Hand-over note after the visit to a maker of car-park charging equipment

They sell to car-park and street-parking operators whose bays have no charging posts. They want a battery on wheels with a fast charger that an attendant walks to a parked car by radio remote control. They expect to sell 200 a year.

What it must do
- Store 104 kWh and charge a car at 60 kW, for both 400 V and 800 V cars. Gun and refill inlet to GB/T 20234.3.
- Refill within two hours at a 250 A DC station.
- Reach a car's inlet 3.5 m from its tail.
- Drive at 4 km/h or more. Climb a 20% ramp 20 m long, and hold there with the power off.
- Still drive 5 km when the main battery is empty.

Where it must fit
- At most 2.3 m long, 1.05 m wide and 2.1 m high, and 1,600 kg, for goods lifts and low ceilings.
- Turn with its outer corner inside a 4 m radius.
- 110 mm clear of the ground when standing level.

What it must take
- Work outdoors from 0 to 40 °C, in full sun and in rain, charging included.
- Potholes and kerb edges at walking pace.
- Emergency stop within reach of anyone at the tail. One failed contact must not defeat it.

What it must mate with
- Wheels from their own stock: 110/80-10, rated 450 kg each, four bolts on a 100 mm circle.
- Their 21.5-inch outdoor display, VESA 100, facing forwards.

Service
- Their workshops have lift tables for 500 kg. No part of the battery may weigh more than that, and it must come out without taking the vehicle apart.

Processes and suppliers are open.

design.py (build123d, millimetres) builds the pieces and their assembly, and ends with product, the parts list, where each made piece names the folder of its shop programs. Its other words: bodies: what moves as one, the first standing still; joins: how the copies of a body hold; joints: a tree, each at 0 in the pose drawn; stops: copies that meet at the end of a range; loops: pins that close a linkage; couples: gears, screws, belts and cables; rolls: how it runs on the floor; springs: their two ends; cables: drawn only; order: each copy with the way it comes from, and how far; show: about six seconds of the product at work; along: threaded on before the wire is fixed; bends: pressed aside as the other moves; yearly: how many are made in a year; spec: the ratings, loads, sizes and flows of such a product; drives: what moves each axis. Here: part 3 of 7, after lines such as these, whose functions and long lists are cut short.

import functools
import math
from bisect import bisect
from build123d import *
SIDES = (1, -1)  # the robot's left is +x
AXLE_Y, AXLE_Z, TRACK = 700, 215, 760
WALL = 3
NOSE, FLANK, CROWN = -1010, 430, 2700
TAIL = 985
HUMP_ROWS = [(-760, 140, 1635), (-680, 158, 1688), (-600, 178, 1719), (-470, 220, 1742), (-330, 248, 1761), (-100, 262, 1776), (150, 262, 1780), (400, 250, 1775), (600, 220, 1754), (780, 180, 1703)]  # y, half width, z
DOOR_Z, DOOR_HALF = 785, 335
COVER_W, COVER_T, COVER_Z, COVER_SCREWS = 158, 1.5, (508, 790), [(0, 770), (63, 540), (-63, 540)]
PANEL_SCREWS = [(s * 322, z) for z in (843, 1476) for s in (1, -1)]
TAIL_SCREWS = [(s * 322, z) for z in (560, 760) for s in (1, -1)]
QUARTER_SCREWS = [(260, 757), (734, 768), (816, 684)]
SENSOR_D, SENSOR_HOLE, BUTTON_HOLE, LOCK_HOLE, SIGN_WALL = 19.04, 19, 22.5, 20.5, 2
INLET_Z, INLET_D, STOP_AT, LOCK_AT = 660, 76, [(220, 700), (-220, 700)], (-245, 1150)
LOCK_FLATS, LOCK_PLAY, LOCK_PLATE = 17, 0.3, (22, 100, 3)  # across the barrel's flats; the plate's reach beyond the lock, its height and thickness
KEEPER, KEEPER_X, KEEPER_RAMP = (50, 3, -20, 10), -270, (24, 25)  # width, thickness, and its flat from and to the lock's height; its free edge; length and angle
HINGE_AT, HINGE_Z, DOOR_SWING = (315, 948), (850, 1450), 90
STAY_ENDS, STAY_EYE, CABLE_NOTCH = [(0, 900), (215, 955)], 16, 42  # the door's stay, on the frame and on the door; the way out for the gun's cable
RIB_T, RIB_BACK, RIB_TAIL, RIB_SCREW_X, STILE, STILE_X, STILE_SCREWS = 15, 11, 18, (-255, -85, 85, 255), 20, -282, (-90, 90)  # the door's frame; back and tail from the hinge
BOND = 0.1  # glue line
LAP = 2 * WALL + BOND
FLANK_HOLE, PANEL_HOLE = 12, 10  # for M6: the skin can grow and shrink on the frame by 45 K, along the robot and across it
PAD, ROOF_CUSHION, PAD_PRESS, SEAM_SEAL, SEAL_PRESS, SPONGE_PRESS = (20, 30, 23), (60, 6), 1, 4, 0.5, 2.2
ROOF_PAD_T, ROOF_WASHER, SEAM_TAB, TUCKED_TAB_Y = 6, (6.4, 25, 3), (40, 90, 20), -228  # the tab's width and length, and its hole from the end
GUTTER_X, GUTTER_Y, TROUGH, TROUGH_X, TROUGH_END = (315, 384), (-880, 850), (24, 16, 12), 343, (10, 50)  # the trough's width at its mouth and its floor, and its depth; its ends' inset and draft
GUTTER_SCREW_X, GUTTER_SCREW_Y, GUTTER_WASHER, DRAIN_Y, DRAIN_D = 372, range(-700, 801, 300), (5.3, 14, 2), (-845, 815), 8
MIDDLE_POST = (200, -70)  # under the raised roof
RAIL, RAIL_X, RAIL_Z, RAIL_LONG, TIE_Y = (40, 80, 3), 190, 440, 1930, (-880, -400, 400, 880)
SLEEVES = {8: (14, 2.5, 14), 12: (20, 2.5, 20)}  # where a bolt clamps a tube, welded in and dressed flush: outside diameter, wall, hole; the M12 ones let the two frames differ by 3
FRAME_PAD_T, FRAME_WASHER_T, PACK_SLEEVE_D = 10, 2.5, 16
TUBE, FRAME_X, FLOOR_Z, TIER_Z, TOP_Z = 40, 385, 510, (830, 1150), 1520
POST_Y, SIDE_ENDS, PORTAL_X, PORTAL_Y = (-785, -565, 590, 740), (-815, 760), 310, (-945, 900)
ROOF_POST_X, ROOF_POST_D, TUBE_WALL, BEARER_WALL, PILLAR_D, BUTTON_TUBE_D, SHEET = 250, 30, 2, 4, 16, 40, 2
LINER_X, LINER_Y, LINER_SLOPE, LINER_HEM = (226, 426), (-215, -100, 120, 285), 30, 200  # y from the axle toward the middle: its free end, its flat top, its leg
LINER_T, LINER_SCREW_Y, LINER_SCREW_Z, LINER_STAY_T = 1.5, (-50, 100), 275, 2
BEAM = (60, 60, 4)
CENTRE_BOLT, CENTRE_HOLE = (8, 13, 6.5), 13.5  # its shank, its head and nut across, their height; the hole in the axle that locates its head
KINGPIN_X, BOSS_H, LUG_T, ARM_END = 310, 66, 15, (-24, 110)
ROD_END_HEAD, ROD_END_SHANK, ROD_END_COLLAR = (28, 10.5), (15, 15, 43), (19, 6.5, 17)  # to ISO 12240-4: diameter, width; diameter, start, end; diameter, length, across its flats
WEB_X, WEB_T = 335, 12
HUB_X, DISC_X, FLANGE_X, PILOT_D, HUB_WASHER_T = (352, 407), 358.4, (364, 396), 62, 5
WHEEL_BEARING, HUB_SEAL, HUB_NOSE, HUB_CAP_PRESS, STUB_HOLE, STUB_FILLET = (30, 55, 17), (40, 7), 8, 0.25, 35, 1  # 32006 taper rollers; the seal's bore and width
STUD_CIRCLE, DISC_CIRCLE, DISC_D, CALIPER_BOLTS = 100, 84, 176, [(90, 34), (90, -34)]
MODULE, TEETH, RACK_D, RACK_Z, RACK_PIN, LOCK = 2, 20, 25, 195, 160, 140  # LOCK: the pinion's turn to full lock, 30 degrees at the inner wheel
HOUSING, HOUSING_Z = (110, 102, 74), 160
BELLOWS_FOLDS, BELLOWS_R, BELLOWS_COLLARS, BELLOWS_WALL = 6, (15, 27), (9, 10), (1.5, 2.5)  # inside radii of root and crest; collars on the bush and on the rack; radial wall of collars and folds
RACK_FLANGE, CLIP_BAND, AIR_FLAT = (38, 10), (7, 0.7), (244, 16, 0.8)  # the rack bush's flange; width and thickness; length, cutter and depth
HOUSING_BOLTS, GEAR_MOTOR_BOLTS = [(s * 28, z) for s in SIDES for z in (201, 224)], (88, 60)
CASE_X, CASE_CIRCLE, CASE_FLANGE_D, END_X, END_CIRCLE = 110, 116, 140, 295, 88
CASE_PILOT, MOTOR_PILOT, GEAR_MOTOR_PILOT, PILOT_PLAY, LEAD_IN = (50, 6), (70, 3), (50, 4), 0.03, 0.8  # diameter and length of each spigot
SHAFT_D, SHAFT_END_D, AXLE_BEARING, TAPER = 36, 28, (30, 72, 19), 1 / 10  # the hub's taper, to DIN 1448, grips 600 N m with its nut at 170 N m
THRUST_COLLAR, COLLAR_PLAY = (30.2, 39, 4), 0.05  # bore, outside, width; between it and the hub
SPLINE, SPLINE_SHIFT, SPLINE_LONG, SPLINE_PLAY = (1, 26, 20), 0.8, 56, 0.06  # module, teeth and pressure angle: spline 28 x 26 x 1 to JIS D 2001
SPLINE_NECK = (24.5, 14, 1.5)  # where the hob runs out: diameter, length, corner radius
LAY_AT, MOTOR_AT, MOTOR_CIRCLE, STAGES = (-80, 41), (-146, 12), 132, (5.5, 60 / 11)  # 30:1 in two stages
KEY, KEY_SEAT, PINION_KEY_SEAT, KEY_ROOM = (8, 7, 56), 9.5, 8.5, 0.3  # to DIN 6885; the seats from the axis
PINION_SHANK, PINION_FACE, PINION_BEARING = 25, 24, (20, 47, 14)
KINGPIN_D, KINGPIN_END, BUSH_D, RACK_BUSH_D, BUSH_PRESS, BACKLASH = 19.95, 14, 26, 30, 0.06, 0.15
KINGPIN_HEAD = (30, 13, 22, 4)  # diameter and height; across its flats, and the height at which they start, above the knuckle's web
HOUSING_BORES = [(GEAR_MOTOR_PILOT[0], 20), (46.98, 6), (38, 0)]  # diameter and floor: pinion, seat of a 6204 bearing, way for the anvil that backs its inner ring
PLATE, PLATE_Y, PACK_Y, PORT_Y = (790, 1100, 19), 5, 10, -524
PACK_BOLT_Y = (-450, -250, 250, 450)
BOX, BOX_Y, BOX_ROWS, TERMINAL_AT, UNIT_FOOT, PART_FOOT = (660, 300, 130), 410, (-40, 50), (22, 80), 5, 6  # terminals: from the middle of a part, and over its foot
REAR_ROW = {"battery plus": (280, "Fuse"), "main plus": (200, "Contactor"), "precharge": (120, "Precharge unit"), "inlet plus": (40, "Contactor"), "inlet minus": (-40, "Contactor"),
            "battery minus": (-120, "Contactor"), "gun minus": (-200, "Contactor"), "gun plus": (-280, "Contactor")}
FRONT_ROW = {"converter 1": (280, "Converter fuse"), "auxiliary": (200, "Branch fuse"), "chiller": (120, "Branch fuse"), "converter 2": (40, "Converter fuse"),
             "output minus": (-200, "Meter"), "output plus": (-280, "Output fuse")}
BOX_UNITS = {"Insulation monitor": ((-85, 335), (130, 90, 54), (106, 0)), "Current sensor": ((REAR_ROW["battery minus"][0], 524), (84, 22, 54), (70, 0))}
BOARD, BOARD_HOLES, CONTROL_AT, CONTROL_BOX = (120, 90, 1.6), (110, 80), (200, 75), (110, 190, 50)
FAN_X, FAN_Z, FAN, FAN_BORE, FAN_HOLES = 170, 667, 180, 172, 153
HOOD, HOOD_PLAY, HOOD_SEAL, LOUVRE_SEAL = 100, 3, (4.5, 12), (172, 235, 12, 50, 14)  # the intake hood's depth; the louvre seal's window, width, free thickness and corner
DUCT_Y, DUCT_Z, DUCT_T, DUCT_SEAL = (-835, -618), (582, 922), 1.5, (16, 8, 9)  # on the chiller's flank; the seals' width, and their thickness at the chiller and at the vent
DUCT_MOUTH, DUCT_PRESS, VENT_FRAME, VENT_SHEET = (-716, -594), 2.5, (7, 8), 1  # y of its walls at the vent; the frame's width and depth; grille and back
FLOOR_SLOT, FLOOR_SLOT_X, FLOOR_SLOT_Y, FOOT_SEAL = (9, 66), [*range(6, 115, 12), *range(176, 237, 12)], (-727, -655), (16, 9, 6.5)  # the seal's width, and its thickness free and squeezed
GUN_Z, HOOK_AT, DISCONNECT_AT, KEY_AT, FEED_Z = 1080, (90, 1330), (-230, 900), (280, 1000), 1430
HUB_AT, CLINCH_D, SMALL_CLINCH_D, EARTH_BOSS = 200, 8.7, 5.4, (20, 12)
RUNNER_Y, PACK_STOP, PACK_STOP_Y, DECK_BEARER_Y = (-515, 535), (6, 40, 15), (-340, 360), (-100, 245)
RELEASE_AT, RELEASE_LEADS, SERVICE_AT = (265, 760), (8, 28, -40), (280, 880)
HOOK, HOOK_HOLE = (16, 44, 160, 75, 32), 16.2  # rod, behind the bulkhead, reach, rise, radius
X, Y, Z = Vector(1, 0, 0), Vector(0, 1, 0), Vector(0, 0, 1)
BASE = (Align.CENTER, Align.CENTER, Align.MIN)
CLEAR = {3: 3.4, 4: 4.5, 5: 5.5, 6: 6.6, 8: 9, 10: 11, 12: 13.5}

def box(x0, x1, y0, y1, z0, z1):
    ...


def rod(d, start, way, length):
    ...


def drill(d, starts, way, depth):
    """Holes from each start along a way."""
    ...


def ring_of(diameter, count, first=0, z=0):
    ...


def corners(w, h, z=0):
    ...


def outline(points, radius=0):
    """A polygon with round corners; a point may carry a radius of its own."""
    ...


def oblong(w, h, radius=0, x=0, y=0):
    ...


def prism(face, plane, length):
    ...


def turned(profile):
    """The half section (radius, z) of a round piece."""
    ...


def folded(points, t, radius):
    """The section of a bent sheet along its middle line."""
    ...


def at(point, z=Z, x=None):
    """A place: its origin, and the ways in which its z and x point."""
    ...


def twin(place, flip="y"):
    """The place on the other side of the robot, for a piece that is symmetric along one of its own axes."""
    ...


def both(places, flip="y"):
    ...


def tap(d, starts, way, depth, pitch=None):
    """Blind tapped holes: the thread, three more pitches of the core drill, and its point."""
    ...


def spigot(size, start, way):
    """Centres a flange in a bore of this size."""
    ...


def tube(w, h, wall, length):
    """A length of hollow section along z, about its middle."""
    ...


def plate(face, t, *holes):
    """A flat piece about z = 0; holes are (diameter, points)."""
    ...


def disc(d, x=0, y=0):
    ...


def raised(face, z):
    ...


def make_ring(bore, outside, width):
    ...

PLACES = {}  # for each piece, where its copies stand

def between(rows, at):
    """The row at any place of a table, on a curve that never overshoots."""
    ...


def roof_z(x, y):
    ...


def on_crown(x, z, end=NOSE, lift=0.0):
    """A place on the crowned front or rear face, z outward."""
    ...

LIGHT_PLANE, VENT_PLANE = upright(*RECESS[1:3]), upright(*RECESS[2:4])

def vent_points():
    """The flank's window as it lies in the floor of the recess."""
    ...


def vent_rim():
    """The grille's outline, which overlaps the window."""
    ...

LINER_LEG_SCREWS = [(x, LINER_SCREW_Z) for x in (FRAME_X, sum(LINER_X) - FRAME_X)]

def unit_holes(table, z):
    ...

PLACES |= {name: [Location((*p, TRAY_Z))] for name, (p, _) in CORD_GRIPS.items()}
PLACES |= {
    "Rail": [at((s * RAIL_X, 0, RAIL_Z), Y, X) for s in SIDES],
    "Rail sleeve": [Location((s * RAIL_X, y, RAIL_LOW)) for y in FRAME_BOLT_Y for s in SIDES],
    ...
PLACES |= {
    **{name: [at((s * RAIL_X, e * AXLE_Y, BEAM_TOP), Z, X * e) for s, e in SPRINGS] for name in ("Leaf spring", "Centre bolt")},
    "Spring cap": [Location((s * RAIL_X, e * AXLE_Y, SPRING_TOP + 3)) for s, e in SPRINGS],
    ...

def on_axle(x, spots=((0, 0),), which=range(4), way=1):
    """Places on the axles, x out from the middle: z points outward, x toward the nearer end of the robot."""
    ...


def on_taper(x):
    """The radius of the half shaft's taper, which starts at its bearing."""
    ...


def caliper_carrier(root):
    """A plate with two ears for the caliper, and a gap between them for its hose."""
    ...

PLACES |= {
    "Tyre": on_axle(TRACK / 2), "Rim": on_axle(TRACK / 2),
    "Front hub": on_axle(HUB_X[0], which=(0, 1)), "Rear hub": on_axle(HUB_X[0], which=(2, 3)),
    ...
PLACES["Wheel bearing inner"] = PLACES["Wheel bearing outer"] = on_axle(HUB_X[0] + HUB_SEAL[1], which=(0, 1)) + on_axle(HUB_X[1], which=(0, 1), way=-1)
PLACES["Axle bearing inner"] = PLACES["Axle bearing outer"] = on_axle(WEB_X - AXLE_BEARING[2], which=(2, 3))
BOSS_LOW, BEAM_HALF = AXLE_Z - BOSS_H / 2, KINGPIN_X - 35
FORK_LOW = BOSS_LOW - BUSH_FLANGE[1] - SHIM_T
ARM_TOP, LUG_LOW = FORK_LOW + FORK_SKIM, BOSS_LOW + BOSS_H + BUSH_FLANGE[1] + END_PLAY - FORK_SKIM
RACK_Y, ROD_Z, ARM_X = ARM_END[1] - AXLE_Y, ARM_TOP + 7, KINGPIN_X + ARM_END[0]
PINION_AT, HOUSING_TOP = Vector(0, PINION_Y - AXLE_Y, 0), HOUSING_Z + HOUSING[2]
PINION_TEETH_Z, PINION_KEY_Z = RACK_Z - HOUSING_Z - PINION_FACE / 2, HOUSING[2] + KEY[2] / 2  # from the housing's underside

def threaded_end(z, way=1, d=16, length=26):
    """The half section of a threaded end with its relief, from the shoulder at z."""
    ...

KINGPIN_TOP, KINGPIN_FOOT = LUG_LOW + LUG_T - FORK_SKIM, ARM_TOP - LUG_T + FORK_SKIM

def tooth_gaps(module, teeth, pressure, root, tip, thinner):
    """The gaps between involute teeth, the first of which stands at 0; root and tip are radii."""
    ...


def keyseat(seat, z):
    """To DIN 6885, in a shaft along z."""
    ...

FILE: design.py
def make_pinion():
    """In one piece with its shaft, which runs in a 6204 bearing and is keyed into the gear motor's hollow output."""
    tip, journal, shank = MODULE * (TEETH / 2 + 1), PINION_BEARING[0] / 2 + 0.005, PINION_SHANK / 2 - 0.01
    foot, seat, low, high, collar, top = HOUSING_BORES[1][1], HOUSING_BORES[0][1], PINION_TEETH_Z, PINION_TEETH_Z + PINION_FACE, HOUSING[2] - GEAR_MOTOR_PILOT[1] - 0.2, PINION_KEY_Z + KEY[2] / 2 + 5
    with BuildPart() as pinion:
        revolve(turned([(0, foot), (journal - LEAD_IN, foot), (journal, foot + LEAD_IN), (journal, seat), (13.5, seat), (13.5, low), (tip, low), (tip, high), (16, high), (16, collar), (shank, collar),
                        (shank, top - LEAD_IN), (shank - LEAD_IN, top), (0, top)]))
        add([prism(gap, Plane.XY.offset(low), PINION_FACE) for gap in tooth_gaps(MODULE, TEETH, 20, tip - 2.25 * MODULE, tip, BACKLASH)], mode=Mode.SUBTRACT)
        keyseat(PINION_KEY_SEAT, PINION_KEY_Z)
    return pinion.part


RACK_HALF, RACK_FLAT, RACK_GAPS = RACK_PIN + 13, 29, 10


def make_rack():
    """Along x; its teeth face -y. A shallow flat underneath leads air through both bushes, from one bellows to the other."""
    line, slope = RACK_D / 2 - MODULE, math.tan(math.radians(20))
    gap = [(s * (math.pi * MODULE / 4 + h * slope), -line - h) for s, h in ((1, 3), (1, -1.25 * MODULE), (-1, -1.25 * MODULE), (-1, 3))]
    with BuildPart() as rack:
        add(rod(RACK_D, (-RACK_HALF, 0, 0), X, 2 * RACK_HALF))
        add([prism(outline(gap), Plane((k * math.pi * MODULE, 0, -15)), 30) for k in range(-RACK_GAPS, RACK_GAPS + 1)], mode=Mode.SUBTRACT)
        add([box(s * RACK_HALF, s * (RACK_HALF - RACK_FLAT), -15, 15, -15, ROD_Z + 7 - RACK_Z) for s in SIDES], mode=Mode.SUBTRACT)
        drill(10, [(s * RACK_PIN, 0, -15) for s in SIDES], Z, 30)
        with BuildSketch(Plane.XY.offset(-RACK_D / 2)):
            SlotOverall(*AIR_FLAT[:2])
        extrude(amount=AIR_FLAT[2], both=True, mode=Mode.SUBTRACT)
    return rack.part


BELLOWS_LONG = RACK_HALF - RACK_FLAT - HOUSING[0] / 2 - 4


def ear_clamp(seat, z=0):
    """As closed on a collar of the bellows, over a seat of this diameter."""
    r, (wide, t) = seat / 2 + BELLOWS_WALL[0], CLIP_BAND
    revolve(turned([(r, z), (r + t, z), (r + t, z + wide), (r, z + wide)]))
    add(box(r + 0.1, r + 3.5, -4, 4, z, z + wide))


def make_bellows():
    """As stretched over the bush and the rack; its folds follow the rack from lock to lock."""
    first, last, flanks, (collar, fold) = BELLOWS_COLLARS[0], BELLOWS_LONG - BELLOWS_COLLARS[1], 2 * BELLOWS_FOLDS, BELLOWS_WALL
    folds = [(BELLOWS_R[k % 2], first + (last - first) * k / flanks, fold) for k in range(1, flanks)]
    inside = [*[(RACK_FLANGE[0] / 2, z, collar) for z in (0, first)], *folds, *[(RACK_D / 2, z, collar) for z in (last, BELLOWS_LONG)]]
    with BuildPart() as bellows:
        revolve(turned([(r, z) for r, z, _ in inside] + [(r + wall, z) for r, z, wall in inside[::-1]]))
        ear_clamp(RACK_D - 2 * SEAL_PRESS, last + 2)  # comes with the bellows, and squeezes their collar onto the rack by a third; drawn as one piece with the rubber
    return bellows.part


def make_bellows_clip():
    with BuildPart() as clip:
        ear_clamp(RACK_FLANGE[0])
    return clip.part


def make_rod_end():
    (head, wide), (shank, start, reach), (collar, long, across) = ROD_END_HEAD, ROD_END_SHANK, ROD_END_COLLAR
    with BuildPart() as end:
        Cylinder(head / 2, wide)
        add([box(0, 18, -6, 6, -wide / 2, wide / 2), rod(shank, (start, 0, 0), X, reach - start), rod(collar, (reach - long, 0, 0), X, long)])
        add([box(reach - long, reach, s * across / 2, s * collar, -collar, collar) for s in SIDES], mode=Mode.SUBTRACT)
        Sphere(9.55, mode=Mode.SUBTRACT)
        drill(10, [(reach, 0, 0)], -X, 22)
    return end.part


def make_rod_end_ball():
    with BuildPart() as ball:
        Sphere(9.5)
        Box(20, 20, 14, mode=Mode.INTERSECT)
        drill(10.1, [(0, 0, -8)], Z, 16)
    return ball.part


def make_tie_rod():
    length = (ARM_X - RACK_PIN) / 2 - ROD_END_SHANK[2] + 16 - 8
    with BuildPart() as tie:
        revolve(turned([*threaded_end(-8, -1, 10, length)[::-1], (7, -8), (7, 8), *threaded_end(8, 1, 10, length)]))
    return tie.part


def make_steering_motor():
    """Worm gear motor, about its output, from its foot."""
    with BuildPart() as motor:
        extrude(oblong(104, 78, 6), amount=8)
        extrude(oblong(68, 78, 10), amount=84)
        add([rod(66, (0, -39, 50), -Y, 140), rod(48, (0, -179, 50), -Y, 16), rod(44, (0, 0, 84), Z, 14), rod(16, (0, -150, 80), Z, 16), rod(12, (0, 20, 91), Y, 14), spigot(GEAR_MOTOR_PILOT, (0, 0, 0), -Z)])
        drill(40.2, [(0, 0, 70)], -Z, 80)
        drill(CLEAR[6], corners(*GEAR_MOTOR_BOLTS), Z, 8)
    return motor.part


def make_steering_shaft():
    """The gear motor's hollow output."""
    r, mouth = PINION_SHANK / 2, -GEAR_MOTOR_PILOT[1]
    with BuildPart() as shaft:
        revolve(turned([(r, mouth + LEAD_IN), (r + LEAD_IN, mouth), (20, mouth), (20, 69.8), (r, 69.8)]))
        add(box(0, PINION_KEY_SEAT + KEY[1] + KEY_ROOM, -KEY[0] / 2, KEY[0] / 2, mouth, 70), mode=Mode.SUBTRACT)
    return shaft.part


ROD_ENDS = [(s * x, s * way) for s in SIDES for x, way in ((RACK_PIN, 1), (ARM_X, -1))]
PLACES |= {
    "Front beam": [at((0, -AXLE_Y, AXLE_Z), X, Y)],
    "Beam sleeve": [at((x, -AXLE_Y - BEAM[0] / 2, z), Y) for x, z in HOUSING_BOLTS],
    "Kingpin boss": both([Location((KINGPIN_X, -AXLE_Y, BOSS_LOW))]),
    "Kingpin bush": [at((s * KINGPIN_X, -AXLE_Y, AXLE_Z - k * BOSS_H / 2), Z * k) for k in SIDES for s in SIDES],
    "Kingpin": both([Location((KINGPIN_X, -AXLE_Y, KINGPIN_TOP))]), "Kingpin shim": both([Location((KINGPIN_X, -AXLE_Y, FORK_LOW))]),
    "Kingpin washer": both([at((KINGPIN_X, -AXLE_Y, KINGPIN_FOOT), -Z)]), "Kingpin nut": both([at((KINGPIN_X, -AXLE_Y, KINGPIN_FOOT - 2.5), -Z)]),
    "Grease nipple": both([Location((KINGPIN_X, -AXLE_Y, KINGPIN_TOP + KINGPIN_HEAD[1]))]),
    "Knuckle web": on_axle(WEB_X + WEB_T / 2, which=(0, 1)), "Stub axle": on_axle(WEB_X, which=(0, 1)), "Bearing spacer": on_axle(HUB_X[0] + HUB_SEAL[1] + WHEEL_BEARING[2], which=(0, 1)),
    "Knuckle lug": both([Location((KINGPIN_X, -AXLE_Y, LUG_LOW + LUG_T / 2))], "z"),
    "Steering arm": both([Location((KINGPIN_X, -AXLE_Y, ARM_TOP - LUG_T / 2))], "z"),
    "Steering housing": [Location(PINION_AT + Z * HOUSING_Z)], "Housing plug": [Location(PINION_AT + Z * HOUSING_Z)],
    "Housing bolt": [at((x, -AXLE_Y - BEAM[0] / 2, z), -Y) for x, z in HOUSING_BOLTS],
    "Rack bush": both([at((HOUSING[0] / 2, RACK_Y, RACK_Z), -X)]), "Bellows": both([at((HOUSING[0] / 2 + 2, RACK_Y, RACK_Z), X, Z)]),
    "Bellows clip": both([at((HOUSING[0] / 2 + 3, RACK_Y, RACK_Z), X, Z)]), "Rack": [Location((0, RACK_Y, RACK_Z))],
    "Pinion": [at(PINION_AT + Z * HOUSING_Z, Z, Y)],
    "Pinion bearing inner": [Location(PINION_AT + Z * (HOUSING_Z + 6))], "Pinion bearing outer": [Location(PINION_AT + Z * (HOUSING_Z + 6))],
    "Steering motor": [Location(PINION_AT + Z * HOUSING_TOP)], "Steering shaft": [at(PINION_AT + Z * HOUSING_TOP, Z, Y)],
    "Steering motor screw": [Location(PINION_AT + p) for p in corners(*GEAR_MOTOR_BOLTS, HOUSING_TOP + 8)],
    "Rod end": [at((x, RACK_Y, ROD_Z), Z, X * way) for x, way in ROD_ENDS], "Rod end ball": [Location((x, RACK_Y, ROD_Z)) for x, way in ROD_ENDS],
    "Tie rod nut": [at((x + way * ROD_END_SHANK[2], RACK_Y, ROD_Z), X * way) for x, way in ROD_ENDS],
    "Rod end bolt": [at((x, RACK_Y, ROD_Z + k * 7), Z * k) for (x, way), k in zip(ROD_ENDS, (-1, 1, -1, 1))],
    "Tie rod": both([at(((RACK_PIN + ARM_X) / 2, RACK_Y, ROD_Z), X)])}


# ================================================================ rear axle
SHAFT_IN, CASE_FACE, MOTOR_FACE = 8, 20, 14
KEY_X = (WEB_X + HUB_X[1]) / 2
SPLINE_ROOT, SPLINE_SWELL = SPLINE[0] * (SPLINE[1] + 2 * SPLINE_SHIFT - 2.5), 2 * SPLINE[0] * SPLINE_SHIFT * math.tan(math.radians(SPLINE[2]))
GEAR_R = (76, 13.4, 59.5, 12)  # crown wheel, its pinion, layshaft wheel, input pinion


def make_axle_tube():
    with BuildPart() as axle:
        tube(*BEAM, END_X - CASE_X - 10)
        drill(CENTRE_HOLE, [(0, 40, RAIL_X - (END_X + CASE_X + 10) / 2)], -Y, 20)
    return axle.part


def make_axle_flange():
    with BuildPart() as flange:
        plate(disc(CASE_FLANGE_D), 10, (CASE_PILOT[0], [(0, 0)]), (CLEAR[10], ring_of(CASE_CIRCLE, 4)))
    return flange.part


def make_bearing_housing():
    end, seat, floor = WEB_X - END_X, AXLE_BEARING[1] / 2, WEB_X - END_X - AXLE_BEARING[2]
    with BuildPart() as housing:
        revolve(turned([(27, 0), (53, 0), (54, 1), (54, end - 1), (53, end), (seat + 0.5, end), (seat, end - 0.5), (seat, floor), (27, floor)]))  # seat for a 6306 bearing
        tap(8, ring_of(END_CIRCLE, 4, 45, end), -Z, 16)
    return housing.part


def make_bearing_retainer():
    with BuildPart() as retainer:
        plate(caliper_carrier((54, 54, 48)), WEB_T, (54, [(0, 0)]), (CLEAR[8], CALIPER_BOLTS + ring_of(END_CIRCLE, 4, 45)))
    return retainer.part


def make_half_shaft():
    seat, face, end = WEB_X - AXLE_BEARING[2] - SHAFT_IN, WEB_X - SHAFT_IN, HUB_X[1] - SHAFT_IN - 1.5
    r, body, journal = SHAFT_END_D / 2 - 0.1, SHAFT_D / 2, AXLE_BEARING[0] / 2 + 0.005
    neck, far, corner = SPLINE_NECK[0] / 2, SPLINE_LONG + SPLINE_NECK[1], SPLINE_NECK[2]
    with BuildPart() as shaft:
        revolve(turned([(0, 0), (r - 1, 0), (r, 1), (r, SPLINE_LONG), (neck, SPLINE_LONG, corner), (neck, far, corner), (body - 3, far), (body, far + 8),
                        (body, seat), (journal, seat), (journal, face - 0.1), (on_taper(end + SHAFT_IN), end), *threaded_end(end, length=29)]))
        add([prism(gap, Plane.XY, SPLINE_LONG + corner) for gap in tooth_gaps(*SPLINE, SPLINE_ROOT / 2, r, SPLINE_PLAY - SPLINE_SWELL)], mode=Mode.SUBTRACT)
        keyseat(KEY_SEAT, KEY_X - SHAFT_IN)
    return shaft.part


def make_thrust_collar():
    """Leads a push on the wheel from the hub into the bearing's inner ring; faced to suit its hub as drawn up on the taper."""
    return make_ring(*THRUST_COLLAR)


def make_key():
    with BuildPart() as key:
        with BuildSketch(Plane.YZ):
            SlotOverall(KEY[2] - 0.04, KEY[0] - 0.02, rotation=90)
        extrude(amount=KEY[1])
    return key.part


def make_reducer_case():
    """About the axle; z runs across the robot, x toward the rear, y up."""
    centres = [(0, 0), LAY_AT, MOTOR_AT]
    with BuildPart() as case:
        add([rod(2 * r, (*c, CASE_FACE), Z, 62) for c, r in zip(centres, (83, 67, 76))])
        add([rod(78, (0, 0, -CASE_X), Z, 2 * CASE_X), *[rod(CASE_FLANGE_D, (0, 0, s * CASE_X), -s * Z, 16) for s in SIDES], rod(14, (0, 80, 52), Y, 16)])
        add([rod(152, (*MOTOR_AT, MOTOR_FACE), Z, CASE_FACE - MOTOR_FACE), *[spigot(CASE_PILOT, (0, 0, s * CASE_X), Z * s) for s in SIDES]])
        drill(MOTOR_PILOT[0], [(*MOTOR_AT, MOTOR_FACE)], Z, CASE_FACE - MOTOR_FACE)
        for c, d, z, depth in ((centres[0], 2 * GEAR_R[0] + 2, 49, 24), (LAY_AT, 2 * GEAR_R[2] + 2, 29, 18), (LAY_AT, 29, 29, 44), (LAY_AT, 15.1, 23, 56), (MOTOR_AT, 30.1, CASE_FACE, 10),
                               (MOTOR_AT, 26, 29, 18), (MOTOR_AT, 15.1, 46, 14), (centres[0], 60.1, -72.2, 145.2), (centres[0], SHAFT_D + 2, -END_X, 2 * END_X)):
            drill(d, [(*c, z)], Z, depth)
        for s in SIDES:
            drill(10, ring_of(CASE_CIRCLE, 4, 0, s * CASE_X), -s * Z, 16)
        drill(8, [p + MOTOR_AT for p in ring_of(MOTOR_CIRCLE, 3, 60, MOTOR_FACE)], Z, 14)
    return case.part


def make_differential():
    with BuildPart() as cage:
        revolve(turned([(19, -72), (30, -72), (30, 50), (GEAR_R[0], 50), (GEAR_R[0], 72), (19, 72), (19, 68.2), (24.05, 68.2), (24.05, 3.8), (0, 3.8), (0, -3.8), (24.05, -3.8), (24.05, -68.2), (19, -68.2)]))
    return cage.part


def make_side_gear():
    r, end = SHAFT_END_D / 2 + 0.2, SHAFT_IN + SPLINE_LONG - 2
    with BuildPart() as gear:
        revolve(turned([(r, 4), (24, 4), (24, 68), (r, 68)]))
        add([prism(tooth, Plane.XY.offset(4), end - 4) for tooth in tooth_gaps(*SPLINE, SHAFT_END_D / 2 - SPLINE[0], r, -SPLINE_SWELL)])
    return gear.part

def make_layshaft():
    with BuildPart() as shaft:
        revolve(turned([(0, 23.2), (7.5, 23.2), (7.5, 30), (GEAR_R[2], 30), (GEAR_R[2], 46), (GEAR_R[1], 46), (GEAR_R[1], 72), (7.5, 72), (7.5, 78.8), (0, 78.8)]))
    return shaft.part


def make_input_pinion():
    back = MOTOR_FACE + MOTOR_PILOT[1] + 0.2
    with BuildPart() as pinion:
        revolve(turned([(7, back), (15, back), (15, 28.8), (GEAR_R[3], 28.8), (GEAR_R[3], 46), (7.5, 46), (7.5, 59.8), (0, 59.8), (0, 44), (7, 44)]))
        add(box(0, 9.3, -2.5, 2.5, back, 44), mode=Mode.SUBTRACT)
    return pinion.part


def make_motor_stator():
    """From its flange; the shaft points along +z."""
    ribs = [p for k in range(9) for p in ((52, -24 - 11 * k), (56, -24 - 11 * k), (56, -29 - 11 * k), (52, -29 - 11 * k))]
    with BuildPart() as stator:
        add(spigot(MOTOR_PILOT, (0, 0, 0), Z))
        drill(20.1, [(0, 0, 0)], Z, MOTOR_PILOT[1])
        revolve(turned([(10.05, 0), (75, 0), (75, -12), (52, -12), *ribs, (52, -132), (10.05, -132), (10.05, -122), (31, -122), (31, -14), (10.05, -14)]))
        add(box(-24, 24, 50, 78, -100, -44))  # terminal box
        drill(CLEAR[8], ring_of(MOTOR_CIRCLE, 3, 60), -Z, 12)
    return stator.part


def make_motor_rotor():
    with BuildPart() as rotor:
        revolve(turned([(0, 28), (6.99, 28), (6.99, 0), (10, 0), (10, -15), (30.4, -15), (30.4, -121), (10, -121), (10, -138), (38, -138), (38, -144), (5, -144), (5, -172), (0, -172)]))
        add(box(0, 9, -2.49, 2.49, 7, 27))
    return rotor.part


def make_parking_brake():
    with BuildPart() as brake:
        revolve(turned([(11, -132), (50, -132), (50, -162), (6, -162), (6, -144.3), (40, -144.3), (40, -137.7), (11, -137.7)]))
        add(rod(8, (0, 48, -152), Y, 34))  # hand release
    return brake.part


def make_motor_encoder():
    with BuildPart() as encoder:
        revolve(turned([(5.2, -162), (26, -162), (26, -176), (0, -176), (0, -173), (5.2, -173)]))
    return encoder.part


REDUCER = at((0, AXLE_Y, AXLE_Z), X, Y)
MOTOR = REDUCER * Location((*MOTOR_AT, MOTOR_FACE))
PLACES |= {
    "Axle tube": [at((s * (END_X + CASE_X + 10) / 2, AXLE_Y, AXLE_Z), X * s, Y * s) for s in SIDES],
    "Axle flange": on_axle(CASE_X + 5, which=(2, 3)), "Axle bolt": on_axle(CASE_X + 10, ring_of(CASE_CIRCLE, 4), (2, 3)),
    "Bearing housing": on_axle(END_X, which=(2, 3)), "Bearing retainer": on_axle(WEB_X + WEB_T / 2, which=(2, 3)),
    "Retainer screw": on_axle(WEB_X + WEB_T, ring_of(END_CIRCLE, 4, 45), (2, 3)), "Thrust collar": on_axle(WEB_X, which=(2, 3)),
    "Half shaft": on_axle(SHAFT_IN, which=(2, 3)), "Key": on_axle(KEY_X, [(KEY_SEAT, 0)], (2, 3)) + [PLACES["Pinion"][0] * Location((PINION_KEY_SEAT, 0, PINION_KEY_Z))],
    "Reducer case": [REDUCER], "Differential": [REDUCER], "Side gear": on_axle(0, which=(2, 3)),
    "Layshaft": [REDUCER * Location((*LAY_AT, 0))], "Input pinion": [REDUCER * Location((*MOTOR_AT, 0))],
    "Motor stator": [MOTOR], "Motor rotor": [MOTOR], "Parking brake": [MOTOR], "Motor encoder": [MOTOR],
    "Motor bolt": [MOTOR * at(p, -Z) for p in ring_of(MOTOR_CIRCLE, 3, 60, -12)]}


# ================================================================ upper frame
HALF = TUBE / 2
FRAME_IN, FRAME_OUT, FLOOR_TOP, DECK_TOP = FRAME_X - HALF, FRAME_X + HALF, FLOOR_Z + HALF, TIER_Z[1] + HALF + SHEET
SIDE_MID, TIER_MID = sum(SIDE_ENDS) / 2, (POST_Y[1] + POST_Y[2]) / 2
FRONT_FACE, REAR_FACE, BULKHEAD_Y = PORTAL_Y[0] - HALF, PORTAL_Y[1] + HALF, POST_Y[3] + HALF
PACK_Z = (FLOOR_TOP, TIER_Z[0] + HALF)
FAN_PLATE_SCREWS = [(s * PORTAL_X, z) for s in SIDES for z in (560, 790)]


def square_tube(length, across=(), hole=PACK_SLEEVE_D, offset=0, wall=TUBE_WALL):
    """Frame tube, with holes for the sleeves of bolts at these places along it."""
    with BuildPart() as member:
        tube(TUBE, TUBE, wall, length)
        if across:
            drill(hole, [(0, -TUBE, z - offset) for z in across], Y, 2 * TUBE)
    return member.part


def make_floor_tube():
    with BuildPart() as member:
        add(square_tube(SIDE_ENDS[1] - SIDE_ENDS[0], [PACK_Y + y for y in PACK_BOLT_Y], offset=SIDE_MID))
        drill(3.8, [(0, TUBE, e * (AXLE_Y - y) - SIDE_MID) for y in LINER_SCREW_Y for e in SIDES], -Y, TUBE)
    return member.part


def make_top_tube():
    return square_tube(SIDE_ENDS[1] - SIDE_ENDS[0])


def make_post():
    return square_tube(TOP_Z - FLOOR_Z - TUBE)


def make_front_post():
    with BuildPart() as member:
        add(make_post())
        drill(3.8, [(0, -TUBE, z - (TOP_Z + FLOOR_Z) / 2) for x, z in FAN_PLATE_SCREWS[:2]], Y, TUBE)
    return member.part


def make_rack_tube():
    return square_tube(POST_Y[2] - POST_Y[1] - TUBE, [PACK_Y + y for y in PACK_BOLT_Y], offset=TIER_MID)


def make_deck_tube():
    return square_tube(POST_Y[2] - POST_Y[1] - TUBE)


def make_cross_tube():
    return square_tube(2 * FRAME_IN)


def make_pack_runner():
    """A pack slides in from a lift table on two of them, up to its stops."""
    return make_cross_tube()


def make_pack_stop():
    with BuildPart() as stop:
        Box(*PACK_STOP, align=BASE)
    return stop.part


def make_pack_sleeve():
    """Tapped, so that no nut hangs in the way of the pack below."""
    return make_ring(10, PACK_SLEEVE_D, TUBE)


def make_hook_tube():
    with BuildPart() as member:
        add(make_cross_tube())
        drill(HOOK_HOLE, [(-TUBE, 0, s * HOOK_AT[0]) for s in SIDES], X, 2 * TUBE)
    return member.part


def make_bearer():
    return square_tube(2 * FRAME_IN, (RAIL_X, -RAIL_X), SLEEVES[12][2], wall=BEARER_WALL)


def make_portal_tube():
    return square_tube(2 * PORTAL_X + TUBE)


def make_rear_bearer():
    return square_tube(2 * PORTAL_X + TUBE, (RAIL_X, -RAIL_X), SLEEVES[12][2], wall=BEARER_WALL)


def make_portal_stub():
    return square_tube(POST_Y[0] - PORTAL_Y[0] - TUBE)


def make_flank_boss(skin=WALL):
    with BuildPart() as block:
        Box(20, 20, FLANK - skin - FRAME_OUT, align=(Align.CENTER, Align.CENTER, Align.MAX))
        drill(6, [(0, 0, 0)], -Z, 30)
    return block.part


def make_corner_boss():
    with BuildPart() as block:
        add(box(BULKHEAD_Y - QUARTER_SCREWS[2][0], 12, -10, 10, -40, 0))
        tap(6, [(0, 0, 0)], -Z, 16)
    return block.part


def make_seam_bracket():
    """About the hole for its clinch nut, on the face that the panel lies on."""
    up, reach = TIER_Z[0] - HALF - QUARTER_SCREWS[0][1], FLANK - LAP - FRAME_X
    with BuildPart() as bracket:
        extrude(Plane.YZ * folded([(-12, -1.5), (up - 1.5, -1.5), (up - 1.5, -reach - 16)], 3, 3), amount=18, both=True)
        drill(CLINCH_D, [(0, 0, 0)], -Z, 3)
        drill(CLEAR[10], [(0, up, -reach)], -Y, 3)
    return bracket.part


def crown_boss(place, base_y, d=PILLAR_D, bore=6):
    """A pillar from a flat face of the frame to the inside of a crowned panel."""
    plane = Plane(place)
    with BuildPart() as pillar:
        add(rod(d, (0, 0, 0), -Z, 90))
        split(bisect_by=Plane(plane.to_local_coords(Vector(0, base_y, plane.origin.Z)), z_dir=Vector(plane.x_dir.Y, 0, plane.z_dir.Y) * math.copysign(1, base_y)), keep=Keep.TOP)
        drill(bore, [(0, 0, 0)], -Z, 90)
    return pillar.part


def boss_places(spots, end):
    return [on_crown(abs(x), z, end, -WALL) if x >= 0 else twin(on_crown(-x, z, end, -WALL)) for x, z in spots]


def make_front_boss():
    return crown_boss(boss_places(PANEL_SCREWS, NOSE)[0], FRONT_FACE)


def make_tail_boss():
    return crown_boss(boss_places(TAIL_SCREWS, TAIL)[0], REAR_FACE)


def make_button_tube():
    """Takes a blow on a stop button off the skin."""
    return crown_boss(boss_places(STOP_AT, TAIL)[0], REAR_FACE + 3, BUTTON_TUBE_D, BUTTON_TUBE_D - 2 * TUBE_WALL)


def make_earth_boss():
    return make_ring(6, *EARTH_BOSS)


def make_upper_cover_boss():
    return crown_boss(boss_places(COVER_SCREWS, NOSE)[0], FRONT_FACE - SHEET)


def make_lower_cover_boss():
    return crown_boss(boss_places(COVER_SCREWS, NOSE)[1], FRONT_FACE - SHEET)


ROOF_STACK = WALL + ROOF_CUSHION[1] - PAD_PRESS + ROOF_PAD_T


def roof_pad(x, y):
    """Where a pad meets its post; z is square to the roof."""
    def top(a, b):
        return between(HUMP_ROWS, b)[1] if (x, y) == MIDDLE_POST else roof_z(a, b)
    normal = Vector(top(x - 20, y) - top(x + 20, y), top(x, y - 20) - top(x, y + 20), 40).normalized()
    return Plane(Vector(x, y, top(x, y)) - normal * ROOF_STACK, z_dir=normal)


ROOF_POSTS = {"Front roof post": (ROOF_POST_X, POST_Y[0]), "Rear roof post": (ROOF_POST_X, POST_Y[3]), "Middle roof post": MIDDLE_POST}  # 0.5 kPa of snow bends the roof by under 1
ROOF_SEATS = both([roof_pad(*p).offset(ROOF_STACK).location for p in ROOF_POSTS.values()])


def roof_post(name):
    pad = roof_pad(*ROOF_POSTS[name])
    tilt, high = math.acos(pad.z_dir.Z), pad.origin.Z - TOP_Z - HALF
    with BuildPart() as post:
        add(make_ring(ROOF_POST_D - 2 * TUBE_WALL, ROOF_POST_D, high + 20))
        split(bisect_by=Plane((0, 0, high), z_dir=(math.sin(tilt), 0, math.cos(tilt))), keep=Keep.BOTTOM)
    return post.part


def roof_post_places(name):
    pad = roof_pad(*ROOF_POSTS[name])
    return both([at((pad.origin.X, pad.origin.Y, TOP_Z + HALF), Z, Vector(pad.z_dir.X, pad.z_dir.Y))])


def make_front_roof_post():
    return roof_post("Front roof post")


def make_middle_roof_post():
    return roof_post("Middle roof post")


def make_rear_roof_post():
    return roof_post("Rear roof post")


def make_roof_pad():
    with BuildPart() as pad:
        plate(disc(ROOF_CUSHION[0]), ROOF_PAD_T, (6, [(0, 0)]))
    return pad.part


def make_roof_cushion():
    """The roof's screw squeezes it, and it shears as the roof grows in the sun."""
    return make_ring(FLANK_HOLE, *ROOF_CUSHION)


CHILLER_AT, CHILLER, CHILLER_FEET, PLINTH = (0, -745), (520, 290, 400), (290, 180), 24
FLOOR_HOLES, DRAIN_HOLES = [(-50, 660), (100, 660), (-80, 800)], [(s * TROUGH_X, y) for y in DRAIN_Y for s in SIDES]  # for grommets
# units on the top deck: middle, size, spacing of the M6 screws that hold them from above
DECK = {"Converter-1": ((170, -330), (300, 440, 85), (260, 400)), "Converter-2": ((-170, -330), (300, 440, 85), (260, 400)),
        "Auxiliary converter": ((-220, 100), (240, 150, 70), (210, 120)), "Charge controller": ((0, 100), (130, 150, 56), (0, 126)),
        "Radio receiver": ((305, 90), (50, 110, 30), (0, 86))}
# units on the bulkhead: x and z, size, spacing of their two M6 holes; the tanks hang behind it, where the door uncovers them
WALL_UNITS = {"Fire suppressor": ((-205, 1465), (300, 40, 60), (260, 0)), "Standby converter": ((-200, 1130), (128, 60, 25), (100, 0)), "Vehicle supply": ((225, 1440), (190, 77, 36), (160, 0)),
              "Header tank": ((280, 1300), (100, 120, 80), (70, 0)), "Brake reservoir": ((-250, 730), (70, 70, 50), (44, 0))}
TANKS = ("Header tank", "Brake reservoir")
BOX_SEATS = {name: Location((x, BOX_Y + y, 0), (0, 0, 90 * (kind == "Fuse"))) for row, y in zip((FRONT_ROW, REAR_ROW), BOX_ROWS) for name, (x, kind) in row.items()}
PART_HOLES = [Vector(s * 25, s * 30) for s in SIDES]
BOX_HOLES = [(seat * Location(p)).position for seat in BOX_SEATS.values() for p in PART_HOLES] + unit_holes(BOX_UNITS, 0)
CONTROL_HOLES = [Vector(CONTROL_AT) + Vector(s * 42, s * 75) for s in SIDES]
DECK_HOLES = unit_holes(DECK, 0) + CONTROL_HOLES + BOX_HOLES


def make_front_floor():
    """Most of the chiller's air leaves downward, through its slots."""
    y0, y1 = PORTAL_Y[0] + HALF, POST_Y[1] - HALF
    with BuildPart() as floor:
        plate(oblong(2 * FRAME_IN - 4, y1 - y0 + 6, 6, 0, (y0 + y1) / 2 + 4), SHEET, (SLEEVES[12][0] - 2 * SLEEVES[12][1], [(s * RAIL_X, POST_Y[0]) for s in SIDES]),
              (CLEAR[8], [Vector(CHILLER_AT) + p + Vector(0, -5) for p in corners(*CHILLER_FEET)]), (26, DRAIN_HOLES[:2]))
        with BuildSketch():
            with Locations([(s * x, y) for s in SIDES for x in FLOOR_SLOT_X for y in FLOOR_SLOT_Y]):
                SlotOverall(*FLOOR_SLOT[::-1], rotation=90)
        extrude(amount=SHEET, both=True, mode=Mode.SUBTRACT)
    return floor.part


def make_rear_floor():
    y0, y1 = POST_Y[2] + HALF - 7, PORTAL_Y[1] - HALF - 1
    with BuildPart() as floor:
        plate(oblong(2 * FRAME_IN - 4, y1 - y0, 6, 0, (y0 + y1) / 2), SHEET, (40, FLOOR_HOLES), (26, DRAIN_HOLES[2:]))
    return floor.part


def make_top_deck():
    """Lies on the tubes along all four edges, and on two bearers."""
    with BuildPart() as deck:
        plate(oblong(2 * FRAME_X, POST_Y[2] - POST_Y[1] + 20, 6, 0, TIER_MID), SHEET, (CLINCH_D, DECK_HOLES))
        add([prism(oblong(TUBE + 8, TUBE + 8, 6, s * FRAME_X, y), Plane.XY.offset(-SHEET), 2 * SHEET) for s in SIDES for y in POST_Y[1:3]], mode=Mode.SUBTRACT)
    return deck.part


# The chiller's air is kept apart from the cabinet's: in through the louvres, their seals, the fans and the hood; out of its flanks through two ducts to the vents,
# and out of its underside through the foot seal and the floor. With 0.0375 m2 in and 0.060 m2 out, 0.39 m3/s (7 kW at 15 K) takes 185 Pa; with 11 of the 64 slots blocked, 245 Pa: 48 W of air power from each fan.
VENT_LAYERS = {"Vent grille": VENT_SHEET, "Vent frame": VENT_FRAME[1], "Vent back": VENT_SHEET, "Vent seal": DUCT_SEAL[2]}  # bonded on one another, from the side panel inward


def vent_layer(name, share=0.5):
    """The plane that lies this share of the way through a layer."""
    before = list(VENT_LAYERS.values())[:list(VENT_LAYERS).index(name)]
    return VENT_PLANE.offset(-WALL - sum(before) - BOND * (len(before) + 1) - share * VENT_LAYERS[name])


def duct_mouth(y):
    """Where the duct's edge presses into the vent seal, in plan."""
    return vent_layer("Vent seal", 1).offset(DUCT_PRESS).intersect(Axis((0, y, 0), X))


DUCT_X, CHILLER_TOP = CHILLER[0] / 2 + DUCT_SEAL[1] - 2, FLOOR_TOP + SHEET + CHILLER[2]
DUCT_WALLS = {"Long duct wall": (Vector(DUCT_X, DUCT_Y[0]), duct_mouth(DUCT_MOUTH[0])), "Short duct wall": (Vector(DUCT_X, DUCT_Y[1]), duct_mouth(DUCT_MOUTH[1]))}
HOOD_GROMMETS = [(s * FAN_X, FRONT_FACE + 19) for s in SIDES]


def make_duct_plate():
    near, far = POST_Y[0] + HALF, POST_Y[1] - HALF
    with BuildPart() as sheet:
        plate(outline([(DUCT_X, DUCT_Y[0] - 3), (FRAME_IN - 8, near), (duct_mouth(near).X, near), (duct_mouth(far).X, far), (FRAME_IN, far), (DUCT_X, DUCT_Y[1] + 3)]), DUCT_T)
    return sheet.part


def make_duct_wall(name):
    a, b = DUCT_WALLS[name]
    with BuildPart() as wall:
        plate(oblong(math.floor((b - a).length), DUCT_Z[1] - DUCT_Z[0] - DUCT_T), DUCT_T)
    return wall.part


def frame_seal(wide, high, band, t, radius=4):
    """A sponge frame round a window."""
    with BuildPart() as seal:
        extrude(oblong(wide + 2 * band, high + 2 * band, radius + band), amount=t)
        extrude(oblong(wide, high, radius), amount=t, mode=Mode.SUBTRACT)
    return seal.part


def make_duct_seal(end):
    """At the chiller (0) or at the vent (1)."""
    a, b = [wall[end].Y for wall in DUCT_WALLS.values()]
    return frame_seal(b - a - DUCT_SEAL[0], DUCT_Z[1] - DUCT_Z[0] - DUCT_SEAL[0], DUCT_SEAL[0], DUCT_SEAL[1 + end])


def vent_seal_seat():
    middle = Axis((0, sum(DUCT_MOUTH) / 2, sum(DUCT_Z) / 2), X)
    return at(vent_layer("Vent seal", 1).intersect(middle), VENT_PLANE.z_dir, VENT_PLANE.x_dir)


def make_vent_frame():
    """With the back it makes a shallow box behind the whole grille, which spreads the duct's air past the post."""
    with BuildPart() as frame:
        plate(outline(vent_rim()), VENT_FRAME[1])
        extrude(outline(vent_points(), 4), amount=VENT_FRAME[1], both=True, mode=Mode.SUBTRACT)
    return frame.part


def make_vent_back():
    """Shuts the grille off from the cabinet, carries the seal, and is open to the duct."""
    middle, band = VENT_PLANE.to_local_coords(vent_seal_seat().position), DUCT_SEAL[0]
    land, window = [oblong(DUCT_MOUTH[1] - DUCT_MOUTH[0] + s * band, DUCT_Z[1] - DUCT_Z[0] + s * band, 4, middle.X, middle.Y) for s in SIDES]
    with BuildPart() as back:
        for face in (outline(vent_rim()), land):
            plate(face, VENT_SHEET)
        extrude((outline(vent_points()) & window).face(), amount=VENT_SHEET, both=True, mode=Mode.SUBTRACT)
    return back.part


def make_foot_seal():
    """Under the chiller's plinth all round: it shuts the hood's floor, and keeps the air that leaves downward out of the cabinet."""
    band, free, _ = FOOT_SEAL
    with BuildPart() as seal:
        extrude(oblong(*CHILLER[:2], 10), amount=free)
        extrude(oblong(CHILLER[0] - 2 * band, CHILLER[1] - 2 * band), amount=free, mode=Mode.SUBTRACT)
    return seal.part


def make_louvre_seal():
    """Drawn as the crowned nose panel squeezes it, by a quarter at its inner side and nearly half at its outer."""
    with BuildPart() as seal:
        add(frame_seal(*LOUVRE_SEAL))
        add(rod(2 * (CROWN - WALL + SPONGE_PRESS), (-FAN_X, -400, FRONT_FACE - SHEET - NOSE - CROWN), Y, 800), mode=Mode.INTERSECT)
    return seal.part


def round_chiller(off, t):
    """The section of a band that stands off from the chiller's flanks and top."""
    half, top = CHILLER[0] / 2 + off + t / 2, CHILLER[2] + off + t / 2
    return folded([(-half, 0), (-half, top), (half, top), (half, 0)], t, SHEET)


def make_intake_hood():
    with BuildPart() as hood:
        extrude(Plane.XZ * round_chiller(HOOD_PLAY, SHEET), amount=-HOOD)
        drill(26, [(x, y - FRONT_FACE, CHILLER[2]) for x, y in HOOD_GROMMETS], Z, 10)
    return hood.part


def make_hood_seal():
    with BuildPart() as seal:
        extrude(Plane.XZ * round_chiller(HOOD_PLAY - HOOD_SEAL[0], HOOD_SEAL[0]), amount=HOOD_SEAL[1])
    return seal.part


BULKHEAD_HOLES = [(0, INLET_Z), (0, 590), (280, 1185)]  # for grommets
# flanged fittings on the bulkhead and the inlet plate: x, y and z of the flange, spacing of its four screws
FLANGES = {"Holster": (0, BULKHEAD_Y + SHEET, GUN_Z, (90, 90)), "Service disconnect": (DISCONNECT_AT[0], BULKHEAD_Y + SHEET, DISCONNECT_AT[1], (100, 70)),
           "Feed-through": (0, BULKHEAD_Y + SHEET, FEED_Z, (90, 70)), "Inlet": (0, REAR_FACE + 3, INLET_Z, (80, 80))}
FLANGE_SCREWS = [Vector(x + p.X, y, z + p.Y) for x, y, z, holes in FLANGES.values() for p in corners(*holes)]
HUB_SCREWS = [(s * HUB_AT + k * 45, 0) for s in SIDES for k in SIDES]


def make_bulkhead():
    z0, z1 = FLOOR_TOP + SHEET, TOP_Z
    with BuildPart() as wall:
        plate(oblong(2 * FRAME_IN + 30, z1 - z0 - 24, 6, 0, (z0 + z1 - 24) / 2), SHEET, (40, BULKHEAD_HOLES), (84, [(0, GUN_Z)]), (56, [DISCONNECT_AT, (0, FEED_Z)]), (HOOK_HOLE, [(s * HOOK_AT[0], HOOK_AT[1]) for s in SIDES]),
              (BUTTON_HOLE, [KEY_AT, RELEASE_AT, SERVICE_AT]), (CLEAR[6], unit_holes(WALL_UNITS, 0)), (CLINCH_D, [(p.X, p.Z) for p in FLANGE_SCREWS[:12]]))
    return wall.part


def make_cable_hook():
    d, back, reach, rise, radius = HOOK
    with BuildPart() as hook:
        with BuildLine(Plane.XZ) as path:
            FilletPolyline((0, -back), (0, reach), (rise, reach), radius=radius)
        sweep(raised(disc(d), -back), path.line)
    return hook.part


def make_screen_carrier():
    with BuildPart() as carrier:
        plate(oblong(2 * PORTAL_X + 10, 160, 8), 3, (CLEAR[4], corners(100, 100) + HUB_SCREWS), (50, [(0, 0)]))  # VESA 100
    return carrier.part


def make_inlet_plate():
    with BuildPart() as carrier:
        plate(oblong(2 * PORTAL_X + 10, 130, 8), 3, (INLET_D - 4, [(0, 0)]), (30, [(x * 0.98, z - INLET_Z) for x, z in STOP_AT]), (CLINCH_D, corners(*FLANGES["Inlet"][3])))
    return carrier.part


def make_fan_plate():
    side = [(PORTAL_X + 15, FLOOR_TOP - 8), (PORTAL_X + 15, 805), (CHILLER[0] / 2 + 12, 805), (CHILLER[0] / 2 + 12, CHILLER_TOP + 10)]
    with BuildPart() as guard:
        plate(outline(side + [(-x, z) for x, z in side[::-1]], 6), SHEET, (5.5, FAN_PLATE_SCREWS), (CLEAR[4], [Vector(s * FAN_X, FAN_Z) + p for s in SIDES for p in corners(FAN_HOLES, FAN_HOLES)]))
        drill(FAN_BORE, [(s * FAN_X, FAN_Z, -SHEET) for s in SIDES], Z, 2 * SHEET)  # the louvres, sealed to the plate, keep fingers out
    return guard.part


LINER_TOP = FLOOR_Z - HALF - LINER_T


def make_wheel_liner():
    """From the ground under the axle; x points to the middle of the robot, y up. Its flat top is screwed to the floor tube, and its leg to a stay."""
    (free, a, b, leg), top, slope = LINER_Y, LINER_TOP + LINER_T / 2, math.tan(math.radians(LINER_SLOPE))
    across = [x - sum(LINER_X) / 2 for x, z in LINER_LEG_SCREWS]
    with BuildPart() as liner:
        extrude(folded([(free, top - (a - free) * slope), (a, top), (b, top), (leg, top - (leg - b) * slope), (leg, LINER_HEM)], LINER_T, 2), amount=(LINER_X[1] - LINER_X[0]) / 2, both=True)
        drill(5.5, [(x, LINER_TOP, z) for x in LINER_SCREW_Y for z in across], Y, LINER_T)
        drill(5.5, [(leg - LINER_T, LINER_SCREW_Z, z) for z in across], X, 2 * LINER_T)
    return liner.part


LUG_THICK, STILE_LONG, STILE_FRAME = 12, HINGE_Z[1] - HINGE_Z[0] - RIB_T, on_crown(STILE_X, sum(HINGE_Z) / 2, TAIL, -WALL - BOND)


def make_door_rib():
    """Backs the door's skin from edge to edge; its tail meets the door stop."""
    ends, back = (5 - DOOR_HALF, HINGE_AT[0] + RIB_TAIL), HINGE_AT[1] - RIB_BACK
    a, top, b = [Vector(x, on_crown(x, 0, TAIL, -WALL - BOND).position.Y) for x in (ends[0], 0, ends[1])]
    with BuildPart() as rib:
        plate(Face(Wire([Edge.make_three_point_arc(b, top, a), *Wire.make_polygon([a, (a.X, back), (b.X, back), b], close=False).edges()])), RIB_T,
              (10.1, [HINGE_AT]), (8, STAY_ENDS[1:]), (CLEAR[6], [(STILE_FRAME * Location((0, 0, -STILE / 2))).position]))
        for seat in [Plane(on_crown(x, 0, TAIL, -WALL - BOND)) for x in RIB_SCREW_X]:
            tap(6, [seat.origin + seat.z_dir * 0.1], -seat.z_dir, 14)
    return rib.part


def make_door_stile():
    with BuildPart() as stile:
        add(box(-STILE / 2, STILE / 2, -STILE_LONG / 2, STILE_LONG / 2, -STILE, 0))
        drill(6, [(0, y, 0) for y in STILE_SCREWS], -Z, STILE)
        for s in SIDES:
            tap(6, [(0, s * STILE_LONG / 2, -STILE / 2)], -Y * s, 13)
    return stile.part


def make_hinge_lug():
    far, post = -RIB_BACK - RIB_T, REAR_FACE - HINGE_AT[1]
    with BuildPart() as lug:
        plate(outline([(far, post, 0), (11, post, 0), (11, 11, 10), (far, 11, 10)]), LUG_THICK, (8, [(0, 0)]))
    return lug.part


def make_door_stop():
    with BuildPart() as stop:
        Box(RIB_T, RIB_T, RIB_T)
    return stop.part


STAY_Z = HINGE_Z[1] + (RIB_T + STAY_EYE) / 2
STAY_SHUT, STAY_OPEN = [(Vector(STAY_ENDS[1]) - HINGE_AT).rotate(Axis.Z, -swing) + HINGE_AT - STAY_ENDS[0] for swing in (0, DOOR_SWING)]
STAY_TUBE = 200


def stay_eye(x):
    add(rod(18, (x, 0, 0.1 - STAY_EYE / 2), Z, STAY_EYE - 0.2))
    drill(10.1, [(x, 0, -STAY_EYE / 2)], Z, STAY_EYE)


def make_stay_tube():
    with BuildPart() as stay:
        add(rod(15, (0, 0, 0), X, STAY_TUBE))
        drill(12.1, [(14, 0, 0)], X, STAY_TUBE - 20)
        drill(8.1, [(14, 0, 0)], X, STAY_TUBE)
        stay_eye(0)
    return stay.part


def make_stay_rod():
    """Its friction piston holds the door anywhere, and meets the tube's end when the door is wide open."""
    piston = STAY_TUBE - 6 - STAY_OPEN.length + STAY_SHUT.length
    with BuildPart() as stay:
        add([rod(12, (piston, 0, 0), -X, 25), rod(8, (piston, 0, 0), X, STAY_SHUT.length - piston)])
        stay_eye(STAY_SHUT.length)
    return stay.part


def make_stay_boss():
    return make_ring(8, 20, TOP_Z - HALF - STAY_Z - STAY_EYE / 2)


def make_door_buffer():
    """Squeezed from 24 to 17, it keeps the lock's cam on its keeper whatever the frame's tolerance."""
    with BuildPart() as buffer:
        Box(20, RIB_T - 1, 24, align=BASE)
    return buffer.part


def make_lock_keeper():
    """The cam comes down on its ramp, and draws the door in against the buffers."""
    wide, t, low, high = KEEPER
    knee = Vector(high, t / 2)
    with BuildPart() as keeper:
        extrude(Plane.YZ * folded([(low, t / 2), knee, knee + Vector(KEEPER_RAMP[0], 0).rotate(Axis.Z, KEEPER_RAMP[1])], t, t), amount=wide / 2, both=True)
    return keeper.part


LOCK_FRAME = on_crown(*LOCK_AT, TAIL)
LOCK_DEEP = round(-Plane(LOCK_FRAME).to_local_coords(Vector(KEEPER_X, REAR_FACE, LOCK_AT[1])).Z, 2)  # the cam bears on the keeper when the door is flush


def make_lock_plate():
    """Its double-D hole keys the barrel, and its long edge lies against the door's stile, so that neither can turn."""
    reach, high, t = LOCK_PLATE
    stile = (LOCK_FRAME.inverse() * STILE_FRAME * Location((-STILE / 2, 0, 0))).position.X - LOCK_PLAY / 2
    with BuildPart() as lock_plate:
        with BuildSketch():
            add(oblong(stile + reach, high, 4, (stile - reach) / 2))
            with BuildSketch(mode=Mode.SUBTRACT):
                Circle(10 + LOCK_PLAY / 2)
                Rectangle(LOCK_FLATS + LOCK_PLAY, high, mode=Mode.INTERSECT)
        extrude(amount=t / 2, both=True)
    return lock_plate.part


def make_lock_barrel():
    with BuildPart() as barrel:
        revolve(turned([(7, 4), (12, 4), (14, 2), (14, 0), (10, 0), (10, 0.2 - LOCK_DEEP), (7, 0.2 - LOCK_DEEP)]))
        add([box(s * LOCK_FLATS / 2, s * LOCK_HOLE, -LOCK_HOLE, LOCK_HOLE, -LOCK_DEEP, 0) for s in SIDES], mode=Mode.SUBTRACT)
    return barrel.part
